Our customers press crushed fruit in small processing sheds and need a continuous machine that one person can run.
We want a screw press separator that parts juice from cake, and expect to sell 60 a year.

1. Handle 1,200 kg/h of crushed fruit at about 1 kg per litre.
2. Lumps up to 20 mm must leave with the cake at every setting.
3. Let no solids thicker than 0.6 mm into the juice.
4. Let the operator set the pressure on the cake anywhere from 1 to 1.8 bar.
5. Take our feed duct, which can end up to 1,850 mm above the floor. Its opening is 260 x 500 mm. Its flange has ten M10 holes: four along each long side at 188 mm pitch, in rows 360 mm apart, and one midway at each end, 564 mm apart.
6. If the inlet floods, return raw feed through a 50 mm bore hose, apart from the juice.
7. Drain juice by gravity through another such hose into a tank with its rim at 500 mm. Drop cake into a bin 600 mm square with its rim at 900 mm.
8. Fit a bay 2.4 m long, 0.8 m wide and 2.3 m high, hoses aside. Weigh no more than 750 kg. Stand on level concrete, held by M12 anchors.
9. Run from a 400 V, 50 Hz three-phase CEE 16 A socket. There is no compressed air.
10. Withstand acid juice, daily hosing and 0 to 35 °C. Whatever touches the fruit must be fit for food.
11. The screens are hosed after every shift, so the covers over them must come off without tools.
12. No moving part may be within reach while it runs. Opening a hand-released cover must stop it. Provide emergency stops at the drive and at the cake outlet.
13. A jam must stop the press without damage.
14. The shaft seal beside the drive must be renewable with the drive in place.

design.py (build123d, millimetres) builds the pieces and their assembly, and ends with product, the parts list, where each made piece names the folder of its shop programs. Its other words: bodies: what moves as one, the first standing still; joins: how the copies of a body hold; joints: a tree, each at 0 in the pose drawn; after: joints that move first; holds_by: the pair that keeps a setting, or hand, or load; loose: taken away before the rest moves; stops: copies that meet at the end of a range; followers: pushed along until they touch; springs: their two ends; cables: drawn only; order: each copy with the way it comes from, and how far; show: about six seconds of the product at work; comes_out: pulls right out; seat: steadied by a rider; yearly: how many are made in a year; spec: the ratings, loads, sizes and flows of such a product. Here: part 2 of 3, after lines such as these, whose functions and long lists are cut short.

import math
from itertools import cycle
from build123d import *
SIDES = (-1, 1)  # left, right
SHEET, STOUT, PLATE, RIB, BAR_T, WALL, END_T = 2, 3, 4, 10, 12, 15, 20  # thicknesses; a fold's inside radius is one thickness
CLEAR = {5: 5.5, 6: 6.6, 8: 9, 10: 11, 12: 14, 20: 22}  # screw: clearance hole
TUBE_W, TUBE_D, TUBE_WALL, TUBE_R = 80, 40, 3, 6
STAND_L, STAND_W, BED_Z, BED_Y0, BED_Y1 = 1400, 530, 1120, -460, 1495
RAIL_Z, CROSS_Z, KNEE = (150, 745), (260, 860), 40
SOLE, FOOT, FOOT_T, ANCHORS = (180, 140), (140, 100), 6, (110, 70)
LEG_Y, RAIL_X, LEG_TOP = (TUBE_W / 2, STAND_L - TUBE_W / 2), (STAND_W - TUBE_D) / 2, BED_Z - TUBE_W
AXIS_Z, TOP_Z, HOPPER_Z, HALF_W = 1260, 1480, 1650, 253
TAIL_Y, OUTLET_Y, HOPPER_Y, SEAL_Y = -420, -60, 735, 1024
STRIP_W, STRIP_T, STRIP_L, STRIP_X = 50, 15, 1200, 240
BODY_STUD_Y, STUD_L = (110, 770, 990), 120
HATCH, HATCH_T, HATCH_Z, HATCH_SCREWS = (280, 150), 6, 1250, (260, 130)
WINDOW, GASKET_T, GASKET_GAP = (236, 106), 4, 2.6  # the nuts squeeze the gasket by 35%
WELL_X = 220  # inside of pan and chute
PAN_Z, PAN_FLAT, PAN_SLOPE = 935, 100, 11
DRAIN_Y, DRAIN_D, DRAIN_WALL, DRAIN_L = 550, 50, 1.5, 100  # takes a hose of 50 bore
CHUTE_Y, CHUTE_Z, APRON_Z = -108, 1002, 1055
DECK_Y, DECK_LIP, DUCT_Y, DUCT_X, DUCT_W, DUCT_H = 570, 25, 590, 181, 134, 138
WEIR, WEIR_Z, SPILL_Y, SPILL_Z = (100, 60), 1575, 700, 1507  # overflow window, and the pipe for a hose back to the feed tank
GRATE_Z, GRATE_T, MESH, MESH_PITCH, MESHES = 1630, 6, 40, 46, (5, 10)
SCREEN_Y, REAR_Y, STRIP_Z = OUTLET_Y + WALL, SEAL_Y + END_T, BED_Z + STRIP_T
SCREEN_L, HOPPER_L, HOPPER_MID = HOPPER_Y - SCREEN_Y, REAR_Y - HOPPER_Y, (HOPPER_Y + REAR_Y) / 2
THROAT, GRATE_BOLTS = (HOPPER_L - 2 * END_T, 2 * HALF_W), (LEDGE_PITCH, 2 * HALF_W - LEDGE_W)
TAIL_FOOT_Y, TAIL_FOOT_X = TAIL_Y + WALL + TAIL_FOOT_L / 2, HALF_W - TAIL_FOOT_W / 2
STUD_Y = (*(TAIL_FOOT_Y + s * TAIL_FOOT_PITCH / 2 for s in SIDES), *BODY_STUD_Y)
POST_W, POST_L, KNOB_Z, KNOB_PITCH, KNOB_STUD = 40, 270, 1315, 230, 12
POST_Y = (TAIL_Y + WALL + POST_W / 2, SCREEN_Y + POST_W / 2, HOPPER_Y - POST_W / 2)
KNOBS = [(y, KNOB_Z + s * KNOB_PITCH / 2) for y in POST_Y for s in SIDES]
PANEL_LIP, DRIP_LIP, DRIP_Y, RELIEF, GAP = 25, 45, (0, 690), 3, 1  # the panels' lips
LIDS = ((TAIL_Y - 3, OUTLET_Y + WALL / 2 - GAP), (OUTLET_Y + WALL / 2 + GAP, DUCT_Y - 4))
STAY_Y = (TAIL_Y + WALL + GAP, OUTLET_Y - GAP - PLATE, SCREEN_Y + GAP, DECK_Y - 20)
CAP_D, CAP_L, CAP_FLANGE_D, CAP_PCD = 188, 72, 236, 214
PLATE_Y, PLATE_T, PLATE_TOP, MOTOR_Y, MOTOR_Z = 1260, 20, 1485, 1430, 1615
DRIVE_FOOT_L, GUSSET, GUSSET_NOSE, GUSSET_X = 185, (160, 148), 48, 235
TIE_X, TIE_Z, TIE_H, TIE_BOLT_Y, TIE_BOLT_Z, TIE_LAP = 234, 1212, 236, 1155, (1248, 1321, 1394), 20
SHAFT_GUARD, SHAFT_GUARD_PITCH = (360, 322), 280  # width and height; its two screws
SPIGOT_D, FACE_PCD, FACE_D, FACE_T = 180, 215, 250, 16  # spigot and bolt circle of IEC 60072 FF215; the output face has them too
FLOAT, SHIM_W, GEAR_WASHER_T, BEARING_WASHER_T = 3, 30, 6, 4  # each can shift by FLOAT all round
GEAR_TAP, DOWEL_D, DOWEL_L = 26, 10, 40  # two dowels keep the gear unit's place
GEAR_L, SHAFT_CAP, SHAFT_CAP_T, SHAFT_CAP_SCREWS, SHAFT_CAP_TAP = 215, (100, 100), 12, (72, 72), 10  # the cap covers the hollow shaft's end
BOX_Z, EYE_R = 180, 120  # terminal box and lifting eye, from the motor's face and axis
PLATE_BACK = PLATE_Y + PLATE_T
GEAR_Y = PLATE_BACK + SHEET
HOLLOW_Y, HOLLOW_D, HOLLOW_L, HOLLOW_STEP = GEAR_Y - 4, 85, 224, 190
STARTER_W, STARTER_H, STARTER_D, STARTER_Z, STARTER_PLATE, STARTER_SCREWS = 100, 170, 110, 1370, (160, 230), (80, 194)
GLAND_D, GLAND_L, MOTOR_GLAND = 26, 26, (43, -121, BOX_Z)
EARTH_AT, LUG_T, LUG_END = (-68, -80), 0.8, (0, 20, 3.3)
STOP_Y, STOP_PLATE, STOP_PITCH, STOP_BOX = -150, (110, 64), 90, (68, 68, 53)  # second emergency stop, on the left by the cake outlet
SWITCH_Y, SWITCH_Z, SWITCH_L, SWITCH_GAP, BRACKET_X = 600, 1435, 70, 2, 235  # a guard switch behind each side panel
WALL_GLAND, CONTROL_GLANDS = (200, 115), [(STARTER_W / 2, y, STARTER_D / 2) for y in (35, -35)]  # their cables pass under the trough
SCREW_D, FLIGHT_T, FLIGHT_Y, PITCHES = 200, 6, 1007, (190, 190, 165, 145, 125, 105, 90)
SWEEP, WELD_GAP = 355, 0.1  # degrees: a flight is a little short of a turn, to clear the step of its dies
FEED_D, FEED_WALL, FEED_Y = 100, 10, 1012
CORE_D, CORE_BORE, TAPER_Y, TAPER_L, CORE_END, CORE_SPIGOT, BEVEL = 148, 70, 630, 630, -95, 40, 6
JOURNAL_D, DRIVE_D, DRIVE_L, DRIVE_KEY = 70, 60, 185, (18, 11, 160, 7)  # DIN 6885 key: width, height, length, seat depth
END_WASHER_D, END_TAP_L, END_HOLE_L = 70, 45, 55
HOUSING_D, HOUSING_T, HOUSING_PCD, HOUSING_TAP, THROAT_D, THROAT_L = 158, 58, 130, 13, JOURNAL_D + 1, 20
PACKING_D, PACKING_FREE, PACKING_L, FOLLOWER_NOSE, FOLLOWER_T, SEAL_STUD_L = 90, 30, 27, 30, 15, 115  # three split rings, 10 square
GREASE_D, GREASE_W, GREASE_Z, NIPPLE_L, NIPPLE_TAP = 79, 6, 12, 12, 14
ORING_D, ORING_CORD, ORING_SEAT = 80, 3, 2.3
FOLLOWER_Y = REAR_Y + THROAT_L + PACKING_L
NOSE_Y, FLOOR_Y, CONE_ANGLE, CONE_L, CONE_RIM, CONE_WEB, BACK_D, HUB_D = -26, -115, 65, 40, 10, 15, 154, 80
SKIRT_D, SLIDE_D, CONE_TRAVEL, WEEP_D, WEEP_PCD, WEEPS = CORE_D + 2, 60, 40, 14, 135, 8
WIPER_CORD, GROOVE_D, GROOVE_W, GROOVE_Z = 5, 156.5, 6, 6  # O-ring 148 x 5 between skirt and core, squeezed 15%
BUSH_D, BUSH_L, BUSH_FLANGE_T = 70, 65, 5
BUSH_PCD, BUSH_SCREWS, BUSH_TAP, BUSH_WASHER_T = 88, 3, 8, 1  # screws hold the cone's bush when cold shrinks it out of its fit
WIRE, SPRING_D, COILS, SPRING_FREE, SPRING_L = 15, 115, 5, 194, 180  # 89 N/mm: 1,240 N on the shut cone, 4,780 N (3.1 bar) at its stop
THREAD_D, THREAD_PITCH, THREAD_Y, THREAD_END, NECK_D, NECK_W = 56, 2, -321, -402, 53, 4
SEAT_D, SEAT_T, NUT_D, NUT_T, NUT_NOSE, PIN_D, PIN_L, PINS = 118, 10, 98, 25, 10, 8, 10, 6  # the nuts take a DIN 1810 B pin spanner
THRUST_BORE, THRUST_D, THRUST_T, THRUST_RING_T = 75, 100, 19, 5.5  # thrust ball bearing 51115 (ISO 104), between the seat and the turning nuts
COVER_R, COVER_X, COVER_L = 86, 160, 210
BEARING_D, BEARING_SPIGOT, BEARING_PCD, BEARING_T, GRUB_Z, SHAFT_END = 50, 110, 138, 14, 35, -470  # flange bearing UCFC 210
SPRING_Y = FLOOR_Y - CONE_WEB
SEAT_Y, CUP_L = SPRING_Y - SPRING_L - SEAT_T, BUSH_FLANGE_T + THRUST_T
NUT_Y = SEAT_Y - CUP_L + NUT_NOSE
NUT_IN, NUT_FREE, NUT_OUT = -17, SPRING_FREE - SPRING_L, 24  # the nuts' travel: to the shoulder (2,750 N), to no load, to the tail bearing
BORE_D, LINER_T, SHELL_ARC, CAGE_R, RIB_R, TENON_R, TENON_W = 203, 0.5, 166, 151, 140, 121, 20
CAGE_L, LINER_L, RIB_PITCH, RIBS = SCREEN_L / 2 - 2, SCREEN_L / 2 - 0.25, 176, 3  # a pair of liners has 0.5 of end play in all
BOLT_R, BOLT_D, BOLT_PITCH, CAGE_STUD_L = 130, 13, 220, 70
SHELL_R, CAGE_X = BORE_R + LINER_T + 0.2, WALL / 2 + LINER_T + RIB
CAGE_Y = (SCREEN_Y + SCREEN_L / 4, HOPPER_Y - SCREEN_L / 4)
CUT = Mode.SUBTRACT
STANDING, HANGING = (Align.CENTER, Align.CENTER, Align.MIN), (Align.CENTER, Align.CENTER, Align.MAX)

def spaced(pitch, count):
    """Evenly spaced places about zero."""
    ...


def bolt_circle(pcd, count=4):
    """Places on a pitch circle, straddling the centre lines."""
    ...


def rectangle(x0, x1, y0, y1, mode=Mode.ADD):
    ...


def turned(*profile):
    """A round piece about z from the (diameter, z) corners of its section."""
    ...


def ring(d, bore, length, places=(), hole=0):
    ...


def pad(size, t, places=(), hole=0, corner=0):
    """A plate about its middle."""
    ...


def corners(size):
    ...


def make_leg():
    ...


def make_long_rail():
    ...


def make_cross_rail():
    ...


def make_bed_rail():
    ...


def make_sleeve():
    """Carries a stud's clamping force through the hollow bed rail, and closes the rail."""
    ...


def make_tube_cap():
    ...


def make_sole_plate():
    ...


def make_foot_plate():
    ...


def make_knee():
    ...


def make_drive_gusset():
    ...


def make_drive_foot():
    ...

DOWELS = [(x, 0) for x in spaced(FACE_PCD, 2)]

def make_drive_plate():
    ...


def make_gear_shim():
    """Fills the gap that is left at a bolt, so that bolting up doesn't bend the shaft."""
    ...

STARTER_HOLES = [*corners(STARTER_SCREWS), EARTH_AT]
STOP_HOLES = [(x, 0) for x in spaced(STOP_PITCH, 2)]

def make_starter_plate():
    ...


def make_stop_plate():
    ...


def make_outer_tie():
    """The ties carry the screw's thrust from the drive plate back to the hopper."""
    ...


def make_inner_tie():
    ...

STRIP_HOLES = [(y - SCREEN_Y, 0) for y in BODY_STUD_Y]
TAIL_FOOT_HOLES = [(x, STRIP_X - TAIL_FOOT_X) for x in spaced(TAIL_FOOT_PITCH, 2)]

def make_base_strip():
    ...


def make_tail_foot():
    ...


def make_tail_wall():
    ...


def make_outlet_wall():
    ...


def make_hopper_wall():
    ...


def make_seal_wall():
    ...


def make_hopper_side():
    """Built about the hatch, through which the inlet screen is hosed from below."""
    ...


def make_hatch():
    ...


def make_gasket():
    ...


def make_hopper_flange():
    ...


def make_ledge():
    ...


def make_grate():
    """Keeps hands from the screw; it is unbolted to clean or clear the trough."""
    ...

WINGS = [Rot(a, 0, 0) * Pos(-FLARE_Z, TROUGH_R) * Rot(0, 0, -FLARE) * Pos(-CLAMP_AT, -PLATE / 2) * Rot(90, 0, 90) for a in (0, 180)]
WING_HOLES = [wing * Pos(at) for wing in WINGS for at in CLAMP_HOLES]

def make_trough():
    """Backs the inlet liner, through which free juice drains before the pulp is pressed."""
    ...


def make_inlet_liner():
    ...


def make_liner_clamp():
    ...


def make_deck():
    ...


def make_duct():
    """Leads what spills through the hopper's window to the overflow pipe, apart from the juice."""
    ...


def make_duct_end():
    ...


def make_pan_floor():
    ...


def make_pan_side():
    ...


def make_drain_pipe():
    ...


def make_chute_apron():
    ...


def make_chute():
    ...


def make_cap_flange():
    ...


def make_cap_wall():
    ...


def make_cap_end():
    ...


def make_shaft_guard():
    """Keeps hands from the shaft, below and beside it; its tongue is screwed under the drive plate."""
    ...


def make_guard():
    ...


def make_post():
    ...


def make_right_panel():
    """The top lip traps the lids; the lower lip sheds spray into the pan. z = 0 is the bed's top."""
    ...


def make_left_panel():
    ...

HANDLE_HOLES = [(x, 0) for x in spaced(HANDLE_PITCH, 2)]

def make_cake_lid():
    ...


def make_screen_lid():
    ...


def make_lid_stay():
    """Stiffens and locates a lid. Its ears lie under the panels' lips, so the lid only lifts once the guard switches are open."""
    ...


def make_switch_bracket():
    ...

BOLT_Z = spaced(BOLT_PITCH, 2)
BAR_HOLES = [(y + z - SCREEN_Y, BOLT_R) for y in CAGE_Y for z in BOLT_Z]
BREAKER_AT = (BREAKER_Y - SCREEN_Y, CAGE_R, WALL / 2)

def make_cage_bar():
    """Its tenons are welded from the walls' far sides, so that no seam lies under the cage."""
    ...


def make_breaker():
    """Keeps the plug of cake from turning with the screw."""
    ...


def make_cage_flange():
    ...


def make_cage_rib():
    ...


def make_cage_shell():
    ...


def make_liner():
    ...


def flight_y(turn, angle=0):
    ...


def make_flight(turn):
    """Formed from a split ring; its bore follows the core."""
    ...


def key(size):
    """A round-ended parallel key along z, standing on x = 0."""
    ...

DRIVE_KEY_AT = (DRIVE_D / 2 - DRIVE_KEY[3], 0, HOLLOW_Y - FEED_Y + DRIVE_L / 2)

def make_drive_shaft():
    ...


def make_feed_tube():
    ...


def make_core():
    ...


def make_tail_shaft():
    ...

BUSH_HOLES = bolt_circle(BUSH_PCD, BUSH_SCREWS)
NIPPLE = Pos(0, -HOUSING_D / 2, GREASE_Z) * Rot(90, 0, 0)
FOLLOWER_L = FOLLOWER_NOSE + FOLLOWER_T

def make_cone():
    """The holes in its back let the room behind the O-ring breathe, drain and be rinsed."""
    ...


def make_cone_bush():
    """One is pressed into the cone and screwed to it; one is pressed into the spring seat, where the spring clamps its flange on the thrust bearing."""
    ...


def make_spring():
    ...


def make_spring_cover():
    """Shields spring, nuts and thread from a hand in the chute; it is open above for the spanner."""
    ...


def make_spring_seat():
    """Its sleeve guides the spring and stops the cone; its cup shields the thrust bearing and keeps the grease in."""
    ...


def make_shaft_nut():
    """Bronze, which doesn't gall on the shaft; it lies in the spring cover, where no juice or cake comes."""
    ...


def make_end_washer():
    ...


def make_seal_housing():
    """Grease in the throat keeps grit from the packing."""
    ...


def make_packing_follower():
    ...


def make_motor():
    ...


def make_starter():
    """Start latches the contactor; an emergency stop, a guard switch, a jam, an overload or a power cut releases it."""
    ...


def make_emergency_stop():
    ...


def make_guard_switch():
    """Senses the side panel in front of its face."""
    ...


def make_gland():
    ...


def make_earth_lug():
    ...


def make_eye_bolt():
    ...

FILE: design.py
INPUT = Vector(MOTOR_Y - GEAR_Y, 0, MOTOR_Z - AXIS_Z)

def make_gear_unit():
    """Built on its output flange's face, with the output along x."""
    with BuildPart() as unit:
        with Locations(Plane.YZ):  # output flange and wheel case
            add(turned((0, -4), (SPIGOT_D, -4), (SPIGOT_D, 0), (FACE_D, 0), (FACE_D, 26), (232, 30), (232, 155), (112, GEAR_L), (0, GEAR_L)))
        with BuildSketch(Plane.YZ.offset(40)), Locations((45, 105)):
            RectangleRounded(270, 210, 40)
        extrude(amount=120)
        with Locations(INPUT):  # input stage and motor adapter
            add(turned((0, -300), (180, -300), (196, -135), (240, -112), (240, -92), (186, -92), (174, -82), (174, -50), (200, -24),
                       (FACE_D, -14), (FACE_D, 0), (SPIGOT_D, 0), (SPIGOT_D, -5), (28, -5), (28, -62), (0, -62)))
        with BuildSketch(Plane(INPUT).offset(-92)), PolarLocations(107, 4):
            RegularPolygon(9, 6)
        extrude(amount=8)
        with Locations(Plane.YZ):
            Hole(HOLLOW_D / 2 + 0.05)
            with Locations(*bolt_circle(FACE_PCD, 8)):
                Hole(12 / 2, GEAR_TAP)
            with Locations(*DOWELS):
                Hole(DOWEL_D / 2, DOWEL_L / 2)
        with Locations(Plane.YZ.offset(GEAR_L)), Locations(*corners(SHAFT_CAP_SCREWS)):
            Hole(5 / 2, SHAFT_CAP_TAP)  # M5 for the shaft cap
            Hole(4.2 / 2, SHAFT_CAP_TAP + 3)
    return unit.part


def make_hollow_shaft():
    """The gear unit's output: 60 H7, with a DIN 6885 keyway."""
    with BuildPart() as shaft:
        add(turned((DRIVE_D, 2.5), (DRIVE_D + 5, 0), (HOLLOW_D, 0), (HOLLOW_D, HOLLOW_L),
                   (END_WASHER_D + 2, HOLLOW_L), (END_WASHER_D + 2, HOLLOW_STEP), (DRIVE_D, HOLLOW_STEP)))
        with BuildSketch():
            rectangle(0, DRIVE_D / 2 + 4.4, -DRIVE_KEY[0] / 2, DRIVE_KEY[0] / 2)
        extrude(amount=HOLLOW_L, mode=CUT)
    return shaft.part


def make_shaft_cap():
    """Stands still over the hollow shaft's turning end."""
    with BuildPart() as cap:
        add(pad(SHAFT_CAP, SHAFT_CAP_T, corners(SHAFT_CAP_SCREWS), CLEAR[5], 10))
        Cylinder(HOLLOW_D / 2 + 1.5, SHAFT_CAP_T - 4, align=STANDING, mode=CUT)
    return cap.part


def make_bearing_housing():
    with BuildPart() as housing:
        add(turned((62.6, -12), (BEARING_SPIGOT, -12), (BEARING_SPIGOT, 0), (165, 0), (165, BEARING_T), (106, BEARING_T), (104, 28), (62.6, 28)))
        with Locations(*bolt_circle(BEARING_PCD)):
            Hole(16 / 2)
    return housing.part


GRUBS = [Rot(0, 0, a) * Pos(BEARING_D / 2 + 8, 0, GRUB_Z) * Rot(0, 90, 0) for a in (30, 150)]


def make_bearing_ring():
    with BuildPart() as inner:
        with Locations((0, 0, -9)):
            add(ring(62.5, BEARING_D, 51.6))
        with Locations(*GRUBS):
            Hole(10 / 2, 10)
    return inner.part


def make_thrust_bearing():
    return ring(THRUST_D, THRUST_BORE + 2, THRUST_T - THRUST_RING_T)  # the standing ring with balls and cage


def make_thrust_ring():
    """Turns with the adjusting nut."""
    return turned((THRUST_BORE, 1), (THRUST_BORE + 2, 0), (THRUST_D, 0), (THRUST_D, THRUST_RING_T), (THRUST_BORE, THRUST_RING_T))


def make_packing():
    return ring(PACKING_D + 0.4, JOURNAL_D - 0.4, PACKING_FREE)


def make_grease_nipple():
    with BuildPart() as nipple:
        add(turned((0, -NIPPLE_L), (6, -NIPPLE_L), (6, 3), (4.5, 5), (6.5, 7), (4.5, 9.5), (0, 9.5)))
        add(hexagon(7, 3))
    return nipple.part


def o_ring(bore, cord):
    with BuildPart() as piece:
        Torus((bore + cord) / 2, cord / 2)
    return piece.part


def make_knob():
    with BuildPart() as knob:
        add(turned((0, -KNOB_STUD), (8, -KNOB_STUD), (8, 0), (20, 0), (16, 12), (25, 15), (25, 23), (21, 25), (0, 25)))
        with BuildSketch(), PolarLocations(13.7, 7):
            Circle(3.5)
        extrude(amount=25, mode=CUT)
    return knob.part


def make_handle():
    with BuildPart() as handle:
        with BuildSketch(Plane.XZ) as bow:
            Polygon((-68, 0), (-50, 0), (-48, 31), (48, 31), (50, 0), (68, 0), (56, 39), (-56, 39))
            fillet(bow.vertices().filter_by_position(Axis.Y, 30, 40), 7)
        extrude(amount=11, both=True)
        fillet([e for f in handle.faces().filter_by(Axis.Y) for e in f.edges() if e.center().Z > 1], 2.5)
        with Locations(*HANDLE_HOLES):
            Hole(6 / 2, 12)
    return handle.part


HEXAGONS = {5: (8, 3.5), 6: (10, 4), 8: (13, 5.3), 10: (16, 6.4), 12: (18, 7.5), 20: (30, 12.5)}  # ISO 4017: across flats, head
INSERT_NUTS = {6: (5.2, 1.8), 10: (8.4, 3)}  # self-locking nuts: hexagon, collar of the nylon insert


def hexagon(af, height):
    with BuildPart() as head:
        with BuildSketch():
            RegularPolygon(af / 2, 6, major_radius=False)
        extrude(amount=height)
        face, rim, drop = af - 0.2, 1.2 * af, 0.06 * af  # 30 degree chamfers
        add(turned((0, 0), (face, 0), (rim, drop), (rim, height - drop), (face, height), (0, height)), mode=Mode.INTERSECT)
    return head.part


def bolt(d, length):
    with BuildPart() as piece:
        add(hexagon(*HEXAGONS[d]))
        Cylinder(d / 2, length, align=HANGING)
    return piece.part


def nut(d, af, height):
    with BuildPart() as piece:
        add(hexagon(af, height))
        Hole(d / 2)
    return piece.part


def make_cage_nut():
    with BuildPart() as piece:
        add(nut(12, 18, 12))
        add(turned((12, 0), (26, 0), (26, 1.8), (17, 3.5), (12, 3.5)))
    return piece.part


def make_dowel():
    return turned((0, 0), (DOWEL_D - 2, 0), (DOWEL_D, 1), (DOWEL_D, DOWEL_L - 1), (DOWEL_D - 2, DOWEL_L), (0, DOWEL_L))


def make_set_screw():
    with BuildPart() as screw:
        add(turned((0, 0), (10, 0), (10, -7.4), (8.8, -8), (0, -8)))
        with BuildSketch():
            RegularPolygon(2.5, 6, major_radius=False)
        extrude(amount=-4, mode=CUT)
    return screw.part


def insert_nut(d):
    af, (height, collar) = HEXAGONS[d][0], INSERT_NUTS[d]
    with BuildPart() as piece:
        add(nut(d, af, height))
        add(turned((d, height), (af - 1, height), (0.8 * af, height + collar), (d, height + collar)))
    return piece.part


def stud(d, length):
    return turned((0, 0), (d, 0), (d, 0.6 - length), (d - 1.2, -length), (0, -length))


# ---- Places

def across(y, way=1, x=0, z=AXIS_Z):
    """A place whose z points along the press (way: 1 toward the drive) and whose y points up."""
    return Location(Plane((x, y, z), x_dir=(-way, 0, 0), z_dir=(0, way, 0)))


def beside(side, x, y, z):
    """A place at side * x whose z points outward and whose y points up."""
    return Location(Plane((side * x, y, z), x_dir=(0, side, 0), z_dir=(side, 0, 0)))


def upright(x, y, z):
    return beside(1, x, y, z)


def lying(x, y, z=0):
    """A level place whose x points toward the drive."""
    return Location((x, y, z), (0, 0, 90))


LEGS = [lying(s * RAIL_X, y) for y in LEG_Y for s in SIDES]
STUDS = [lying(s * STRIP_X, y) for y in STUD_Y for s in SIDES]
HALVES = [across(y, -s) for y in CAGE_Y for s in SIDES]
BARS = [upright(0, SCREEN_Y, AXIS_Z) * Rot(a, 0, 0) * Pos(0, 0, -WALL / 2) for a in (0, 180)]
CAGE_STUDS = [(y + along, AXIS_Z + s * BOLT_R) for y in CAGE_Y for along in BOLT_Z for s in SIDES]
TROUGH, SEAL = across(HOPPER_MID) * Rot(0, 0, -90), across(REAR_Y)
BUSH_WASHERS = [across(FLOOR_Y + BUSH_FLANGE_T, -1) * Location(at, (180, 0, 0)) for at in BUSH_HOLES]
SHIMS = [across(PLATE_BACK) * at for at in PolarLocations(FACE_PCD / 2, 8, 360 / 16)]
SEAL_NUTS = [across(y) * Pos(at) for y in (REAR_Y + HOUSING_T, FOLLOWER_Y + FOLLOWER_L) for at in bolt_circle(HOUSING_PCD)]
HATCHES = [beside(s, HALF_W + PLATE, HOPPER_MID, HATCH_Z) for s in SIDES]
KNOB_PLACES = [beside(s, HALF_W + SHEET, y, z) for s in SIDES for y, z in KNOBS]

LID_PLACES = [lying(0, sum(ends) / 2, TOP_Z) for ends in LIDS]
FLIGHTS = [across(flight_y(turn), -1) * Rot(0, 0, turn * SWEEP) for turn in range(len(PITCHES))]
TAIL, MOTOR, GUARD = across(TAIL_Y, -1), lying(0, MOTOR_Y, MOTOR_Z), lying(0, TIE_BOLT_Y, TIE_Z + TIE_H + STOUT)
STARTER = beside(-1, HALF_W + FOOT_T, PLATE_Y + PLATE_T / 2, STARTER_Z)
LUG, STOP = STARTER * Pos(*EARTH_AT, LUG_T), beside(-1, STAND_W / 2 + FOOT_T, STOP_Y, BED_Z - TUBE_W / 2)
BRACKETS = [beside(s, BRACKET_X, SWITCH_Y, SWITCH_Z) for s in SIDES]
SWITCHES = [beside(s, HALF_W - SWITCH_GAP, SWITCH_Y, SWITCH_Z) for s in SIDES]
GLANDS = [across(y, way, -WALL_GLAND[0], AXIS_Z + WALL_GLAND[1]) for y, way in ((HOPPER_Y, -1), (REAR_Y, 1))]

if __name__ == "__main__":
    leg, long_rail, cross_rail, bed_rail, tube_cap = make_leg(), make_long_rail(), make_cross_rail(), make_bed_rail(), make_tube_cap()

    shell, liner, rib, cage_flange, feed_flight = make_cage_shell(), make_liner(), make_cage_rib(), make_cage_flange(), make_flight(0)
    knob, handle, post, shaft_nut = make_knob(), make_handle(), make_post(), make_shaft_nut()
    bolt_m6, cage_nut, gear_bolt, bed_stud, hatch_stud = bolt(6, 12), make_cage_nut(), bolt(12, 50), stud(10, STUD_L), stud(6, 22)
    nut_m6, nut_m10, washer_m10 = insert_nut(6), insert_nut(10), ring(20, 10.5, 2)
    assembly = Compound(children=[
        *[at * make_sole_plate() for at in LEGS],  # Sole plate
        *[at * Pos(0, 0, PLATE) * make_foot_plate() for at in LEGS],  # Foot plate
        *[at * Pos(0, 0, PLATE + FOOT_T) * leg for at in LEGS],  # Leg
        *[across(TUBE_W, 1, s * RAIL_X, z) * Rot(0, 0, 90) * long_rail for z in RAIL_Z for s in SIDES],  # Long rail
        *[upright(TUBE_D / 2 - RAIL_X, y, z) * cross_rail for z in CROSS_Z for y in LEG_Y],  # Cross rail
        *[across(BED_Y0, 1, s * RAIL_X, BED_Z - TUBE_W / 2) * Rot(0, 0, -s * 90) * bed_rail for s in SIDES],  # Bed rail
        *[across(y, way, s * RAIL_X, BED_Z - TUBE_W / 2) * tube_cap for y, way in ((BED_Y0, -1), (BED_Y1, 1)) for s in SIDES],  # Tube cap
        *[upright(s * RAIL_X, 0, LEG_TOP) * Rot(0, 0, 180) * make_knee() for s in SIDES],  # Knee
        across(PLATE_Y) * make_drive_plate(),  # Drive plate-1
        *[lying(s * GUSSET_X, PLATE_BACK, BED_Z) * make_drive_foot() for s in SIDES],  # Drive foot
        *[upright(s * GUSSET_X, PLATE_BACK, BED_Z + PLATE_T) * make_drive_gusset() for s in SIDES],  # Drive gusset
        *[upright(s * (TIE_X + BAR_T / 2) - BAR_T / 2, TIE_BOLT_Y, TIE_Z) * make_outer_tie() for s in SIDES],  # Outer tie
        *[upright(s * (TIE_X - BAR_T / 2) - BAR_T / 2, TIE_BOLT_Y, TIE_Z) * make_inner_tie() for s in SIDES],  # Inner tie
        *[beside(s, TIE_X + BAR_T, TIE_BOLT_Y, z) * bolt(10, 25) for s in SIDES for z in TIE_BOLT_Z],  # Tie bolt
        GUARD * make_guard(),  # Guard-1
        *[GUARD * Pos(0, s * (TIE_X - BAR_T / 2)) * bolt_m6 for s in SIDES],  # Guard screw
        lying(0, REAR_Y + 2 * GAP, BED_Z - STOUT) * Rot(180, 0, 0) * make_shaft_guard(),  # Shaft guard-1
        *[lying(x, PLATE_Y + PLATE_T / 2, BED_Z - STOUT) * Rot(180, 0, 0) * bolt_m6 for x in spaced(SHAFT_GUARD_PITCH, 2)],  # Shaft guard screw
        *[lying(s * STRIP_X, SCREEN_Y, BED_Z) * make_base_strip() for s in SIDES],  # Base strip
        across(OUTLET_Y) * make_outlet_wall(),  # Outlet wall-1
        across(HOPPER_Y) * make_hopper_wall(),  # Hopper wall-1
        across(SEAL_Y) * make_seal_wall(),  # Seal wall-1
        TROUGH * make_trough(),  # Trough-1
        TROUGH * make_inlet_liner(),  # Inlet liner-1
        *[TROUGH * at * Pos(0, 0, LINER_T) * make_liner_clamp() for at in WINGS],  # Liner clamp
        *[TROUGH * at * Pos(0, 0, LINER_T + PLATE) * bolt(6, 10) for at in WING_HOLES],  # Clamp screw
        *[lying(x, HOPPER_MID, GRATE_Z - RIB) * make_ledge() for x in spaced(GRATE_BOLTS[1], 2)],  # Ledge
        lying(0, HOPPER_MID, GRATE_Z) * make_grate(),  # Grate-1
        *[lying(0, HOPPER_MID, GRATE_Z + GRATE_T) * Pos(at) * bolt(8, 16) for at in corners(GRATE_BOLTS)],  # Grate bolt
        *[at * Pos(0, 0, -PLATE) * make_hopper_side() for at in HATCHES],  # Hopper side
        lying(0, HOPPER_MID, HOPPER_Z) * make_hopper_flange(),  # Hopper flange-1
        *[at * make_gasket() for at in HATCHES],  # Gasket
        *[at * Pos(0, 0, GASKET_GAP) * make_hatch() for at in HATCHES],  # Hatch
        *[at * Pos(x, y, -PLATE) * Rot(180, 0, 0) * hatch_stud for at in HATCHES for x, y in corners(HATCH_SCREWS)],  # Hatch stud
        *[at * Pos(x, y, GASKET_GAP + HATCH_T) * nut_m6 for at in HATCHES for x, y in corners(HATCH_SCREWS)],  # Hatch nut
        lying(0, DECK_Y, TOP_Z) * make_deck(),  # Deck-1
        lying(-DUCT_X, DUCT_Y + SHEET, TOP_Z + DUCT_H) * make_duct(),  # Duct-1
        across(DUCT_Y, 1, -DUCT_X, TOP_Z) * make_duct_end(),  # Duct end-1
        beside(-1, DUCT_X + DUCT_W / 2, SPILL_Y, SPILL_Z) * make_drain_pipe(),  # Overflow pipe-1
        lying(0, DRAIN_Y, PAN_Z) * make_pan_floor(),  # Pan floor-1
        *[upright(s * (WELL_X + STOUT / 2), DRAIN_Y, PAN_Z) * make_pan_side() for s in SIDES],  # Pan side
        lying(0, DRAIN_Y, PAN_Z - STOUT / 2 - DRAIN_L) * make_drain_pipe(),  # Drain pipe-1
        across(TAIL_Y) * make_tail_wall(),  # Tail wall-1
        *[Location((s * TAIL_FOOT_X, TAIL_FOOT_Y, BED_Z), (0, 0, -s * 90)) * make_tail_foot() for s in SIDES],  # Tail foot
        across(TAIL_Y + WALL, -1, 0, CHUTE_Z) * Rot(0, 0, 90) * make_chute(),  # Chute-1
        lying(0, CHUTE_Y - STOUT / 2, CHUTE_Z) * make_chute_apron(),  # Chute apron-1
        *[at * Pos(0, 0, LEG_TOP) * make_sleeve() for at in STUDS],  # Sleeve
        *[at * Pos(0, 0, STRIP_Z) * bed_stud for at in STUDS],  # Stud
        *[at * Pos(0, 0, LEG_TOP - 2) * washer_m10 for at in STUDS],  # Bed washer
        *[at * Pos(0, 0, LEG_TOP - 2) * Rot(180, 0, 0) * nut_m10 for at in STUDS],  # Bed nut
        *[at * make_cage_bar() for at in BARS],  # Cage bar
        *[at * Pos(BREAKER_AT[0], 0) * make_breaker() for at in BARS],  # Breaker
        *[at * Pos(BREAKER_AT) * Rot(-90, 0, 0) * bolt(8, 50) for at in BARS],  # Breaker bolt
        *[at * shell for at in HALVES],  # Cage shell
        *[at * liner for at in HALVES],  # Liner
        *[at * Pos(0, 0, z) * rib for at in HALVES for z in spaced(RIB_PITCH, RIBS)],  # Cage rib
        *[at * Rot(a, 0, 0) * Pos(CAGE_X - RIB, 0) * Rot(0, 90, 0) * cage_flange for at in HALVES for a in (0, 180)],  # Cage flange
        *[upright(CAGE_STUD_L / 2, *at) * stud(12, CAGE_STUD_L) for at in CAGE_STUDS],  # Cage stud
        *[beside(s, CAGE_X, *at) * cage_nut for s in SIDES for at in CAGE_STUDS],  # Cage nut
        across(FEED_Y) * make_drive_shaft(),  # Drive shaft-1
        across(FEED_Y) * Pos(DRIVE_KEY_AT) * key(DRIVE_KEY),  # Drive key-1
        across(FEED_Y, -1) * make_feed_tube(),  # Feed tube-1
        across(TAPER_Y, -1) * make_core(),  # Core-1
        *[at * feed_flight for at in FLIGHTS[:2]],  # Feed flight
        FLIGHTS[2] * make_flight(2),  # Flight A-1
        FLIGHTS[3] * make_flight(3),  # Flight B-1
        FLIGHTS[4] * make_flight(4),  # Flight C-1
        FLIGHTS[5] * make_flight(5),  # Flight D-1
        FLIGHTS[6] * make_flight(6),  # Flight E-1
        across(CORE_END, -1) * make_tail_shaft(),  # Tail shaft-1
        across(NOSE_Y, -1) * make_cone(),  # Cone-1
        across(NOSE_Y - GROOVE_Z - GROOVE_W / 2) * o_ring(CORE_D, WIPER_CORD),  # Cone seal-1
        *[at * make_cone_bush() for at in (across(FLOOR_Y + BUSH_FLANGE_T, -1), across(SEAT_Y - BUSH_FLANGE_T))],  # Cone bush
        *[at * ring(10, 5.3, BUSH_WASHER_T) for at in BUSH_WASHERS],  # Bush washer
        *[at * Pos(0, 0, BUSH_WASHER_T) * bolt(5, 12) for at in BUSH_WASHERS],  # Bush screw
        across(SPRING_Y, -1) * make_spring(),  # Spring-1
        across(TAIL_Y + WALL + COVER_L / 2) * Rot(0, 0, -90) * make_spring_cover(),  # Spring cover-1
        across(SEAT_Y) * make_spring_seat(),  # Spring seat-1
        across(SEAT_Y - BUSH_FLANGE_T, -1) * make_thrust_bearing(),  # Thrust bearing-1
        across(NUT_Y - NUT_NOSE) * make_thrust_ring(),  # Thrust ring-1
        *[across(NUT_Y - k * NUT_T, -1) * shaft_nut for k in range(2)],  # Shaft nut
        SEAL * make_seal_housing(),  # Seal housing-1
        SEAL * NIPPLE * make_grease_nipple(),  # Grease nipple-1
        across(REAR_Y + ORING_SEAT / 2) * o_ring(ORING_D, ORING_CORD),  # O ring-1
        across(REAR_Y + THROAT_L) * make_packing(),  # Packing-1
        across(FOLLOWER_Y) * make_packing_follower(),  # Packing follower-1
        *[across(REAR_Y - HOUSING_TAP, -1) * Pos(at) * stud(8, SEAL_STUD_L) for at in bolt_circle(HOUSING_PCD)],  # Seal stud
        *[at * ring(16, 8.4, 1.6) for at in SEAL_NUTS],  # Seal washer
        *[at * Pos(0, 0, 1.6) * nut(8, 13, 6.8) for at in SEAL_NUTS],  # Seal nut
        TAIL * make_bearing_housing(),  # Bearing housing-1
        TAIL * make_bearing_ring(),  # Bearing ring-1
        *[TAIL * at * make_set_screw() for at in GRUBS],  # Set screw
        *[TAIL * Pos(at) * Pos(0, 0, BEARING_T) * ring(25, 10.5, BEARING_WASHER_T) for at in bolt_circle(BEARING_PCD)],  # Bearing washer
        *[TAIL * Pos(at) * Pos(0, 0, BEARING_T + BEARING_WASHER_T) * bolt(10, 30) for at in bolt_circle(BEARING_PCD)],  # Bearing bolt
        TAIL * make_cap_flange(),  # Cap flange-1
        TAIL * Pos(0, 0, PLATE) * make_cap_wall(),  # Cap wall-1
        TAIL * Pos(0, 0, CAP_L - SHEET) * make_cap_end(),  # Cap end-1
        *[TAIL * Pos(at) * Pos(0, 0, PLATE) * bolt_m6 for at in bolt_circle(CAP_PCD)],  # Cap screw
        lying(0, GEAR_Y, AXIS_Z) * make_gear_unit(),  # Gear unit-1
        across(HOLLOW_Y) * make_hollow_shaft(),  # Hollow shaft-1
        *[at * make_gear_shim() for at in SHIMS],  # Gear shim
        *[across(PLATE_Y, -1) * Pos(at) * ring(30, 13, GEAR_WASHER_T) for at in bolt_circle(FACE_PCD, 8)],  # Gear washer
        *[across(PLATE_Y - GEAR_WASHER_T, -1) * Pos(at) * gear_bolt for at in bolt_circle(FACE_PCD, 8)],  # Gear bolt
        *[across(PLATE_Y) * Pos(at) * make_dowel() for at in DOWELS],  # Dowel
        across(HOLLOW_Y + HOLLOW_STEP) * make_end_washer(),  # End washer-1
        across(HOLLOW_Y + HOLLOW_STEP + RIB) * bolt(20, 50),  # End bolt-1
        across(GEAR_Y + GEAR_L) * make_shaft_cap(),  # Shaft cap-1
        *[across(GEAR_Y + GEAR_L + SHAFT_CAP_T) * Pos(x, y) * bolt(5, 20) for x, y in corners(SHAFT_CAP_SCREWS)],  # Shaft cap screw
        MOTOR * make_motor(),  # Motor-1
        across(MOTOR_Y - EYE_R, -1, 0, MOTOR_Z + BOX_Z) * make_eye_bolt(),  # Eye bolt-1
        STARTER * Pos(0, 0, -FOOT_T) * make_starter_plate(),  # Starter plate-1
        STARTER * make_starter(),  # Starter-1
        *[STARTER * Pos(x, y, PLATE) * bolt(6, 10) for x, y in corners(STARTER_SCREWS)],  # Starter screw
        LUG * Pos(0, 0, -LUG_T) * ring(11, 6.4, LUG_T),  # Lock washer-1

        LUG * make_earth_lug(),  # Earth lug-1
        LUG * Pos(0, 0, LUG_T) * bolt(6, 8),  # Earth screw-1
        STOP * Pos(0, 0, -FOOT_T) * make_stop_plate(),  # Stop plate-1
        STOP * make_emergency_stop(),  # Emergency stop-1
        *[STOP * Pos(x, y, PLATE) * bolt(6, 8) for x, y in STOP_HOLES],  # Stop screw
        *[at * Pos(0, 0, -PLATE) * make_switch_bracket() for at in BRACKETS],  # Switch bracket
        *[at * make_guard_switch() for at in SWITCHES],  # Guard switch
        *[at * Pos(0, 0, z) * nut(12, 18, 6) for at in BRACKETS for z in (0, -PLATE - 6)],  # Switch nut
        *[at * make_gland() for at in GLANDS],  # Gland
        *[beside(s, HALF_W - RIB, y, KNOB_Z) * Rot(0, 0, 90) * post for y in POST_Y for s in SIDES],  # Post
        lying(-HALF_W - SHEET / 2, 0, BED_Z) * make_left_panel(),  # Left panel-1
        lying(HALF_W + SHEET / 2, 0, BED_Z) * make_right_panel(),  # Right panel-1
        *[at * knob for at in KNOB_PLACES],  # Knob
        LID_PLACES[0] * make_cake_lid(),  # Cake lid-1
        LID_PLACES[1] * make_screen_lid(),  # Screen lid-1

        *[across(y, z=TOP_Z) * make_lid_stay() for y in STAY_Y],  # Lid stay
        *[at * Pos(0, 0, SHEET) * handle for at in LID_PLACES],  # Handle
        *[at * Pos(x, y) * Rot(180, 0, 0) * bolt_m6 for at in LID_PLACES for x, y in HANDLE_HOLES],  # Handle screw
    ])


def copies(piece, first=1, last=None):
    return [f"{piece}-{k}" for k in range(first, (last or first) + 1)]


def one(*pieces):
    return [f"{piece}-1" for piece in pieces]


def weld(these, those):
    """TIG seams from each of these to those in turn."""
    return [[a, b, "weld"] for a, b in zip(these, cycle(those))]


def weld_all(these, those):
    return [[a, b, "weld"] for a in these for b in those]


def put(what, way=None, travel=60):
    return {"put": what, "from": way, "travel": travel} if way else {"put": what}


def by_path(names, *path):
    return [{"put": [name], "path": list(path)} for name in names]


def each(names, way, travel=60):
    return [put([name], way, travel) for name in names]


def pair(piece, count=1):
    """The copies on the left, then those on the right."""
    return each(copies(piece, 1, count), LEFT) + each(copies(piece, count + 1, 2 * count), RIGHT)


def made(name, material="stainless steel 304", finish="brushed stainless steel", **more):
    # sheet and tube are bought brushed
    return {"folder": name.lower().replace(" ", "_"), "material": material, "finish": finish, **more}


def thread(male, d, pitch, start, end):
    return {"male": male, "d": d, "pitch": pitch, "from": list(start), "to": list(end)}


def via(place, at, way):
    """A point of a cable and its direction there."""
    return ["frame", list((place * Pos(at)).position), list((Rot(*place.orientation) * Pos(way)).position)]


def switch_cable(k):
    """From a guard switch, under the deck and the trough's left wing, and under the left tie to the starter."""
    lane = Pos(0, 2.2 * SIDES[k])
    return [via(SWITCHES[k], (0, 0, -SWITCH_L), (0, 0, -1)), via(GLANDS[0] * lane, (60, 60, 105), (0, 0, -1)),
            via(GLANDS[0] * lane, (0, 0, 30), (0, 0, -1)), via(GLANDS[1] * lane, (0, 0, 30), (0, 0, 1)),
            via(GLANDS[1] * lane, (0, -150, 70 + 3 * SIDES[k]), (0, -1, 0)), via(GLANDS[1] * lane, (90, -190, 80 + 3 * SIDES[k]), (1, 1, 0)),
            via(STARTER * Pos(GLAND_L, 0) * lane, CONTROL_GLANDS[0], (-1, 0, 0))]


def along(piece, places, travel):
    """Each copy comes down the z of its place."""
    return [put(copies(piece, k), list(at.z_axis.direction), travel) for k, at in enumerate(places, 1)]


def bolt_down(first, last):
    return [step for piece, travel in (("Stud", 125), ("Bed washer", 30), ("Bed nut", 30)) for step in each(copies(piece, first, last), DOWN, travel)]


def cage_half(k):
    """Welds a half aside, lines it, and lowers it in beside the screw; the pair at the hopper passes under the deck."""
    side = SIDES[(k - 1) % 2]
    steps = [put(copies("Cage shell", k)), put(copies("Cage rib", 3 * k - 2, 3 * k), [side, 0, 0], 150),
             put(copies("Cage flange", 2 * k - 1), UP), put(copies("Cage flange", 2 * k), DOWN), put(copies("Liner", k), [-side, 0, 0], 120)]
    path = [[96 * side, 0, 0], *[[0, -200, 0]] * (k > 2), [0, 0, 400]]
    return [{"group": f"cage {k}", "steps": steps}, {"put": [f"@cage {k}"], "path": path}]


UP, DOWN, FRONT, BACK, LEFT, RIGHT = [0, 0, 1], [0, 0, -1], [0, -1, 0], [0, 1, 0], [-1, 0, 0], [1, 0, 0]
STAINLESS = ("Sole plate, Foot plate, Leg, Long rail, Cross rail, Bed rail, Tube cap, Knee, Drive plate, Drive foot, Drive gusset, Outer tie, "
             "Inner tie, Guard, Shaft guard, Outlet wall, Hopper wall, Trough, Grate, Sleeve, Hopper flange, Hatch, Deck, Duct, Duct end, "
             "Pan floor, Pan side, Drain pipe, Tail wall, Chute, Chute apron, Cage shell, Liner, Cage rib, Cage flange, "
             "Drive shaft, Feed tube, Core, Feed flight, Flight A, Flight B, Flight C, Flight D, Flight E, Cone, Spring cover, Spring seat, "
             "Cap flange, Cap wall, Cap end, End washer, Post, Left panel, Right panel, Cake lid, Screen lid, Lid stay, "
             "Inlet liner, Liner clamp, Ledge, Breaker, Gear shim, Switch bracket, Stop plate").split(", ")
# Screws and studs in tapped holes are set in food-grade thread locker, but for those of earth, grate, hatches and tail wall
FASTENERS = {"Tie bolt": "ISO4017 M10x25", "Guard screw": "ISO4017 M6x12",
             "Shaft guard screw": "ISO4017 M6x12", "Shaft cap screw": "ISO4017 M5x20", "Hatch stud": "ROD M6x22", "Hatch nut": "ISO7040 M6",
             "Cap screw": "ISO4017 M6x12", "Handle screw": "ISO4017 M6x12", "Stud": "ROD M10x120", "Bed washer": "ISO7089 M10",
             "Bed nut": "ISO7040 M10", "Cage stud": "ROD M12x70", "Breaker bolt": "ISO4017 M8x50", "Grate bolt": "ISO4017 M8x16",
             "Clamp screw": "ISO4017 M6x10", "Seal stud": "ROD M8x115", "Seal washer": "ISO7089 M8", "Seal nut": "ISO4032 M8",
             "Bearing bolt": "ISO4017 M10x30", "Bearing washer": "heavy washer DIN 7349 10.5", "Gear bolt": "ISO4017 M12x50",
             "Gear washer": "heavy washer DIN 7349 13", "Dowel": "ISO2338 10x40", "End bolt": "ISO4017 M20x50",
             "Starter screw": "ISO4017 M6x10", "Earth screw": "ISO4017 M6x8", "Stop screw": "ISO4017 M6x8", "Switch nut": "ISO4035 M12x1",
             "Bush screw": "ISO4017 M5x12", "Bush washer": "ISO7089 M5",
             "Set screw": "ISO4026 M10x8",
             "Drive key": "parallel key DIN 6885 A 18x11x160"}
GEARED_MOTOR = ("helical-bevel gear motor 400 V 4 kW IP55, frame 112, 80:1, 18 rpm, gears rated 2700 Nm, "
                "slip coupling in the motor adapter set to 2500 Nm at the output, hollow shaft 60 H7 on taper roller bearings for 30 kN of thrust")
BEARING = "stainless flange bearing unit UCFC 210"
THRUST_BEARING = "stainless thrust ball bearing 51115, 75 x 100 x 19, packed with food-grade grease"
LEG_NAMES, RAILS, STRIPS, HOPPER_ENDS = copies("Leg", 1, 4), copies("Bed rail", 1, 2), copies("Base strip", 1, 2), one("Hopper wall", "Seal wall")
FLIGHT_NAMES = copies("Feed flight", 1, 2) + one(*[f"Flight {letter}" for letter in "ABCDE"])
KNOB_OUT, LID_LIFT, PANEL_OUT = 100 * 360, 560, 100
PANELS = ("left panel", "right panel")
KNOBS_OFF, PANELS_OFF = {f"knob {k}": KNOB_OUT for k in range(1, 13)}, dict.fromkeys(PANELS, PANEL_OUT)
TURN_IN, TURN_FREE, TURN_OUT = (360 * travel / THREAD_PITCH for travel in (NUT_IN, NUT_FREE, NUT_OUT))

product = {
    "name": "Screw press separator",
    "yearly": 60,
    "pieces": {
        **{name: made(name) for name in STAINLESS},
        **{name: made(name, threads=[thread(False, d, pitch, (x, y, 0), (x, y, t)) for x, y in places]) for name, places, d, pitch, t in (
            ("Base strip", STRIP_HOLES, 10, 1.5, STRIP_T), ("Tail foot", TAIL_FOOT_HOLES, 10, 1.5, STRIP_T),
            ("Starter plate", STARTER_HOLES, 6, 1, FOOT_T), ("Hopper side", corners(HATCH_SCREWS), 6, 1, PLATE),
            ("Cage bar", BAR_HOLES, 12, 1.75, WALL))},
        "Seal wall": made("Seal wall", threads=[thread(False, 8, 1.25, at + (0, 0, END_T), at + (0, 0, END_T - HOUSING_TAP))
                                                for at in bolt_circle(HOUSING_PCD)]),
        "Overflow pipe": made("Drain pipe"),
        "Spring": made("Spring", "stainless spring steel 301", "stainless steel"),
        "Tail shaft": made("Tail shaft", threads=[thread(True, THREAD_D, THREAD_PITCH, (0, 0, CORE_END - THREAD_END), (0, 0, CORE_END - THREAD_Y))]),
        "Shaft nut": made("Shaft nut", "phosphor bronze", "bronze", threads=[thread(False, THREAD_D, THREAD_PITCH, (0, 0, 0), (0, 0, NUT_T))]),
        **{name: made(name, "acetal (POM)", "white plastic") for name in ("Cone bush", "Seal housing", "Packing follower")},
        "Gasket": made("Gasket", "foam", "grey rubber"),  # closed-cell food-grade silicone sponge
        **{name: {"bought": size, "material": "stainless steel 304", "finish": "stainless steel"} for name, size in FASTENERS.items()},
        "Motor": {"bought": GEARED_MOTOR, "material": "cast iron", "finish": "black paint", "grams": 45000,
                  "threads": [thread(False, 10, 1.5, (-EYE_R, 0, BOX_Z), (20 - EYE_R, 0, BOX_Z))]},
        "Eye bolt": {"bought": GEARED_MOTOR, "finish": "zinc steel", "grams": 110, "threads": [thread(True, 10, 1.5, (0, 0, 0), (0, 0, -17))]},
        "Gear unit": {"bought": GEARED_MOTOR, "material": "cast iron", "finish": "#27456e paint", "grams": 78000,
                      "threads": [thread(False, 12, 1.75, (0, at.X, at.Y), (GEAR_TAP, at.X, at.Y)) for at in bolt_circle(FACE_PCD, 8)]
                      + [thread(False, 5, 0.8, (GEAR_L, y, z), (GEAR_L - SHAFT_CAP_TAP, y, z)) for y, z in corners(SHAFT_CAP_SCREWS)]},
        "Hollow shaft": {"bought": GEARED_MOTOR, "material": "steel C45", "finish": "steel", "grams": 4500},
        "Shaft cap": {"bought": "watertight hollow-shaft cover with gasket, from the gear motor's maker", "material": "PA6-GF30",
                      "finish": "black plastic", "grams": 100},
        "Starter": {"bought": "starter switch 400 V IP55 with CEE 16 A phase-changing plug, motor breaker 6.3-10 A, contactor, "
                              "overcurrent jam relay, 24 V safety relay and emergency stop",
                    "material": "PC V0", "finish": "light grey plastic", "grams": 1500},
        "Emergency stop": {"bought": "emergency stop button 24 V, 2 NC, in an IP66 box", "material": "PC V0", "finish": "yellow plastic",
                           "grams": 200},
        "Guard switch": {"bought": "fail-safe inductive guard switch M12x1 x 70, 24 V, 4 mm range, PL d, IP69K", "material": "stainless steel 316",
                         "finish": "stainless steel", "grams": 40, "threads": [thread(True, 12, 1, (0, 0, 0), (0, 0, 10 - SWITCH_L))]},
        "Gland": {"bought": "GLAND M16"},
        "Earth lug": {"bought": "ring terminal DIN 46234 6-6", "material": "copper", "finish": "tin"},
        "Lock washer": {"bought": "toothed lock washer DIN 6797 A 6.4", "material": "stainless steel 304", "finish": "stainless steel"},
        "Bearing housing": {"bought": BEARING, "material": "stainless steel 304", "finish": "stainless steel"},
        "Bearing ring": {"bought": BEARING, "material": "stainless steel 420", "finish": "stainless steel",
                         "threads": [thread(False, 10, 1.5, (at * Pos(0, 0, -2)).position, (at * Pos(0, 0, -8)).position) for at in GRUBS]},
        "Thrust bearing": {"bought": THRUST_BEARING, "material": "stainless steel 420", "finish": "stainless steel"},
        "Thrust ring": {"bought": THRUST_BEARING, "material": "stainless steel 420", "finish": "stainless steel"},
        "Cage nut": {"bought": "flange nut DIN 6923 M12", "material": "stainless steel 316", "finish": "stainless steel",
                     "threads": [thread(False, 12, 1.75, (0, 0, 0), (0, 0, 12))]},
        "Packing": {"bought": "food-grade gland packing 10 x 10, PTFE on a silicone core, 3 rings", "material": "silicone",
                    "finish": "white rubber"},
        "Grease nipple": {"bought": "grease nipple, DIN 71412 head, long thread M6 x 12", "material": "stainless steel 303", "finish": "stainless steel",
                          "threads": [thread(True, 6, 1, (0, 0, 0), (0, 0, -NIPPLE_L))]},
        "O ring": {"bought": "ORING 80x3", "material": "rubber EPDM"},
        "Cone seal": {"bought": "ORING 148x5", "material": "rubber EPDM"},
        "Knob": {"bought": "star knob with stainless stud M8x12", "material": "PA6", "finish": "black plastic", "grams": 20,
                 "threads": [thread(True, 8, 1.25, (0, 0, 0), (0, 0, -KNOB_STUD))]},
        "Handle": {"bought": "bow handle 120 with M6 inserts", "material": "PA6-GF30", "finish": "black plastic", "grams": 60,
                   "threads": [thread(False, 6, 1, (x, y, 0), (x, y, 12)) for x, y in HANDLE_HOLES]},
    },
    "bodies": {
        "frame": LEG_NAMES,
        "screw": FLIGHT_NAMES + copies("Set screw", 1, 2)
        + one("Drive shaft", "Drive key", "Feed tube", "Core", "Tail shaft", "Hollow shaft", "End washer", "End bolt", "Bearing ring"),
        "cone": one("Cone", "Cone bush", "Cone seal") + copies("Bush washer", 1, BUSH_SCREWS) + copies("Bush screw", 1, BUSH_SCREWS),
        "seat": ["Spring seat-1", "Cone bush-2", "Thrust bearing-1"],
        "adjusting nut": ["Shaft nut-1", "Thrust ring-1"],
        "lock nut": ["Shaft nut-2"],
        "cake lid": ["Cake lid-1", "Handle-1", *copies("Lid stay", 1, 2), *copies("Handle screw", 1, 2)],
        "screen lid": ["Screen lid-1", "Handle-2", *copies("Lid stay", 3, 4), *copies("Handle screw", 3, 4)],
        "left panel": one("Left panel"),
        "right panel": one("Right panel"),
        **{f"knob {k}": copies("Knob", k) for k in range(1, 13)},
    },
    "joins": [
        # stand and drive bracket
        *weld(copies("Foot plate", 1, 4), copies("Sole plate", 1, 4)), *weld(LEG_NAMES, copies("Foot plate", 1, 4)), *weld(LEG_NAMES, RAILS),
        *weld(copies("Long rail", 1, 4), LEG_NAMES[:2]), *weld(copies("Long rail", 1, 4), LEG_NAMES[2:]),
        *weld(copies("Cross rail", 1, 4), LEG_NAMES[::2]), *weld(copies("Cross rail", 1, 4), LEG_NAMES[1::2]),
        *weld(copies("Tube cap", 1, 4) + copies("Knee", 1, 2) + copies("Drive foot", 1, 2), RAILS), *weld(copies("Knee", 1, 2), LEG_NAMES),
        *weld(RAILS + copies("Drive foot", 1, 2) + copies("Drive gusset", 1, 2) + copies("Outer tie", 1, 2), one("Drive plate")),
        *weld(copies("Drive gusset", 1, 2), copies("Drive foot", 1, 2)), *weld(one("Starter plate"), one("Drive plate")),
        *weld(copies("Sleeve", 1, 10) + one("Stop plate"), RAILS),
        # press body
        *weld_all(STRIPS, one("Outlet wall") + HOPPER_ENDS), *weld_all(copies("Cage bar", 1, 2), one("Outlet wall", "Hopper wall")),
        *weld_all(one("Trough", "Hopper flange"), HOPPER_ENDS + copies("Hopper side", 1, 2)),
        *weld_all(copies("Hopper side", 1, 2), HOPPER_ENDS), *weld(copies("Ledge", 1, 2), copies("Hopper side", 1, 2)),
        *weld(copies("Hatch stud", 1, 4), ["Hopper side-1"]), *weld(copies("Hatch stud", 5, 8), ["Hopper side-2"]),
        *weld(copies("Hopper side", 1, 2) + copies("Pan side", 1, 2), STRIPS), *weld(copies("Inner tie", 1, 2), one("Seal wall")),
        *weld(copies("Pan side", 1, 2) + one("Drain pipe", "Outlet wall", "Seal wall"), one("Pan floor")),
        *weld(copies("Pan side", 1, 2), one("Outlet wall")),
        *weld(one("Deck", "Duct") + copies("Post", 5, 6), one("Hopper wall")), *weld(copies("Post", 3, 4), one("Outlet wall")),
        *weld(one("Duct", "Duct end", "Deck", "Overflow pipe"), one("Duct end", "Deck", "Duct", "Duct")),
        *weld(copies("Switch bracket", 1, 2), one("Deck")),
        # tail wall, cap and lids
        *weld(copies("Post", 1, 2) + copies("Tail foot", 1, 2) + one("Chute", "Spring cover"), one("Tail wall")),
        *weld(copies("Tail foot", 1, 2) + one("Chute apron"), one("Chute")), *weld(one("Cap flange", "Cap end"), one("Cap wall")),
        *weld(copies("Lid stay", 1, 2), one("Cake lid")), *weld(copies("Lid stay", 3, 4), one("Screen lid")),
        # cage halves
        *[seam for k in range(1, 5)
          for seam in weld_all(copies("Cage rib", 3 * k - 2, 3 * k), copies("Cage shell", k) + copies("Cage flange", 2 * k - 1, 2 * k))],
        *[seam for k in range(1, 5) for seam in weld(copies("Cage flange", 2 * k - 1, 2 * k), copies("Cage shell", k))],
        # the screw is too long for the lathe: it is welded and straightened with its journals in V-blocks,
        # and turned in them past a grinder on a fixed rest until its rims run true within 0.3
        *weld(one("Drive shaft", "Core") + FLIGHT_NAMES[:2], one("Feed tube")), *weld(one("Tail shaft") + FLIGHT_NAMES[2:], one("Core")),
        *weld(FLIGHT_NAMES[1:], FLIGHT_NAMES),
        ["Cone bush-1", "Cone-1", "press"], ["Cone bush-2", "Spring seat-1", "press"], ["Cone seal-1", "Cone-1", "press"],
        *[[name, "Drive plate-1", "press"] for name in copies("Dowel", 1, 2)],
    ],
    "joints": [
        {"name": "screw", "type": "hinge", "on": "frame", "moves": "screw", "at": [0, GEAR_Y, AXIS_Z], "axis": BACK},
        {"name": "cone", "type": "slide", "on": "frame", "moves": "cone", "at": [0, FLOOR_Y, AXIS_Z], "axis": FRONT, "range": [0, CONE_TRAVEL],
         "holds_by": "load"},
        {"name": "seat", "type": "slide", "on": "frame", "moves": "seat", "at": [0, NUT_Y, AXIS_Z], "axis": FRONT, "range": [NUT_IN, NUT_FREE]},
        {"name": "lock", "type": "screw", "on": "screw", "moves": "lock nut", "at": [0, NUT_Y - NUT_T, AXIS_Z], "axis": FRONT,
         "pitch": THREAD_PITCH, "range": [TURN_IN, TURN_OUT], "after": {"preload": TURN_IN, "seat": NUT_IN}, "holds_by": copies("Shaft nut", 1, 2)},
        # past no load the adjusting nut can follow the lock nut out, leaving the spring slack for cleaning
        {"name": "preload", "type": "screw", "on": "screw", "moves": "adjusting nut", "at": [0, NUT_Y, AXIS_Z], "axis": FRONT,
         "pitch": THREAD_PITCH, "range": [TURN_IN, TURN_FREE], "after": {"lock": TURN_OUT}, "holds_by": copies("Shaft nut", 1, 2)},
        # a knob is free after 8 turns
        *[{"name": f"knob {k}", "type": "screw", "on": "frame", "moves": f"knob {k}", "at": list(at.position), "axis": list(at.z_axis.direction),
           "pitch": 1.25, "range": [0, KNOB_OUT], "comes_out": True} for k, at in enumerate(KNOB_PLACES, 1)],
        *[{"name": name, "type": "slide", "on": "frame", "moves": name, "at": [s * HALF_W, POST_Y[1], KNOB_Z], "axis": [s, 0, 0],
           "range": [0, PANEL_OUT], "comes_out": True, "after": {f"knob {first + k}": KNOB_OUT for k in range(6)}}
          for name, s, first in zip(PANELS, SIDES, (1, 7))],
        *[{"name": name, "type": "slide", "on": "frame", "moves": name, "at": list(at.position), "axis": UP, "range": [0, LID_LIFT],
           "loose": True, "after": {**KNOBS_OFF, **PANELS_OFF}} for name, at in zip(("cake lid", "screen lid"), LID_PLACES)],
    ],
    "stops": [{"joint": "cone", "at": 0, "between": one("Cone", "Outlet wall")},
              {"joint": "cone", "at": CONE_TRAVEL, "between": one("Cone", "Spring seat")},  # this stop moves with the nuts
              {"joint": "lock", "at": TURN_OUT, "between": ["Shaft nut-2", "Bearing housing-1"]}],
    "followers": [{"joint": "seat", "between": one("Thrust bearing", "Thrust ring"), "toward": 1}],
    "springs": [{"copy": "Spring-1", "from": ["cone", [0, SPRING_Y, AXIS_Z]], "to": ["seat", [0, SPRING_Y - SPRING_L, AXIS_Z]]}],
    "cables": [
        {"d": 11, "finish": "black rubber", "through": [  # four cores: three phases and the motor's own earth
            via(STARTER, (0, STARTER_H / 2 + GLAND_L, STARTER_D / 2), (0, 1, 0)), via(MOTOR, (140, 130, 0), (1, -1, 1)),
            via(MOTOR, (170, 0, BOX_Z), (0, -1, 0)), via(MOTOR * Pos(GLAND_L, 0), MOTOR_GLAND, (-1, 0, 0))]},
        {"d": 4, "finish": "green yellow plastic", "through": [  # earths the stand
            via(STARTER, (-STARTER_W / 2 - GLAND_L, 0, STARTER_D / 2), (-1, 0, 0)), via(LUG, LUG_END, (0, -1, 0))]},
        *[{"d": 4.3, "finish": "black rubber", "through": switch_cable(k)} for k in range(2)],
        {"d": 6, "finish": "black rubber", "through": [  # tied along the bed rail
            via(STOP * Pos(0, -GLAND_L), (0, -STOP_BOX[1] / 2, STOP_BOX[2] / 2), (0, -1, 0)), via(STOP, (-110, -50, 10), (-1, 1, 0)),
            via(STOP, (-200, -20, -2), (-1, 0, 0)), via(STOP, (-1150, -20, -2), (-1, 0, 0)), via(STOP, (-1270, 120, 43), (0, 1, 0)),
            via(STARTER * Pos(GLAND_L, 0), CONTROL_GLANDS[1], (-1, 0, 0))]},
    ],
    "order": [
        put(copies("Sole plate", 1, 4)), put(copies("Foot plate", 1, 4), UP), put(LEG_NAMES, UP),
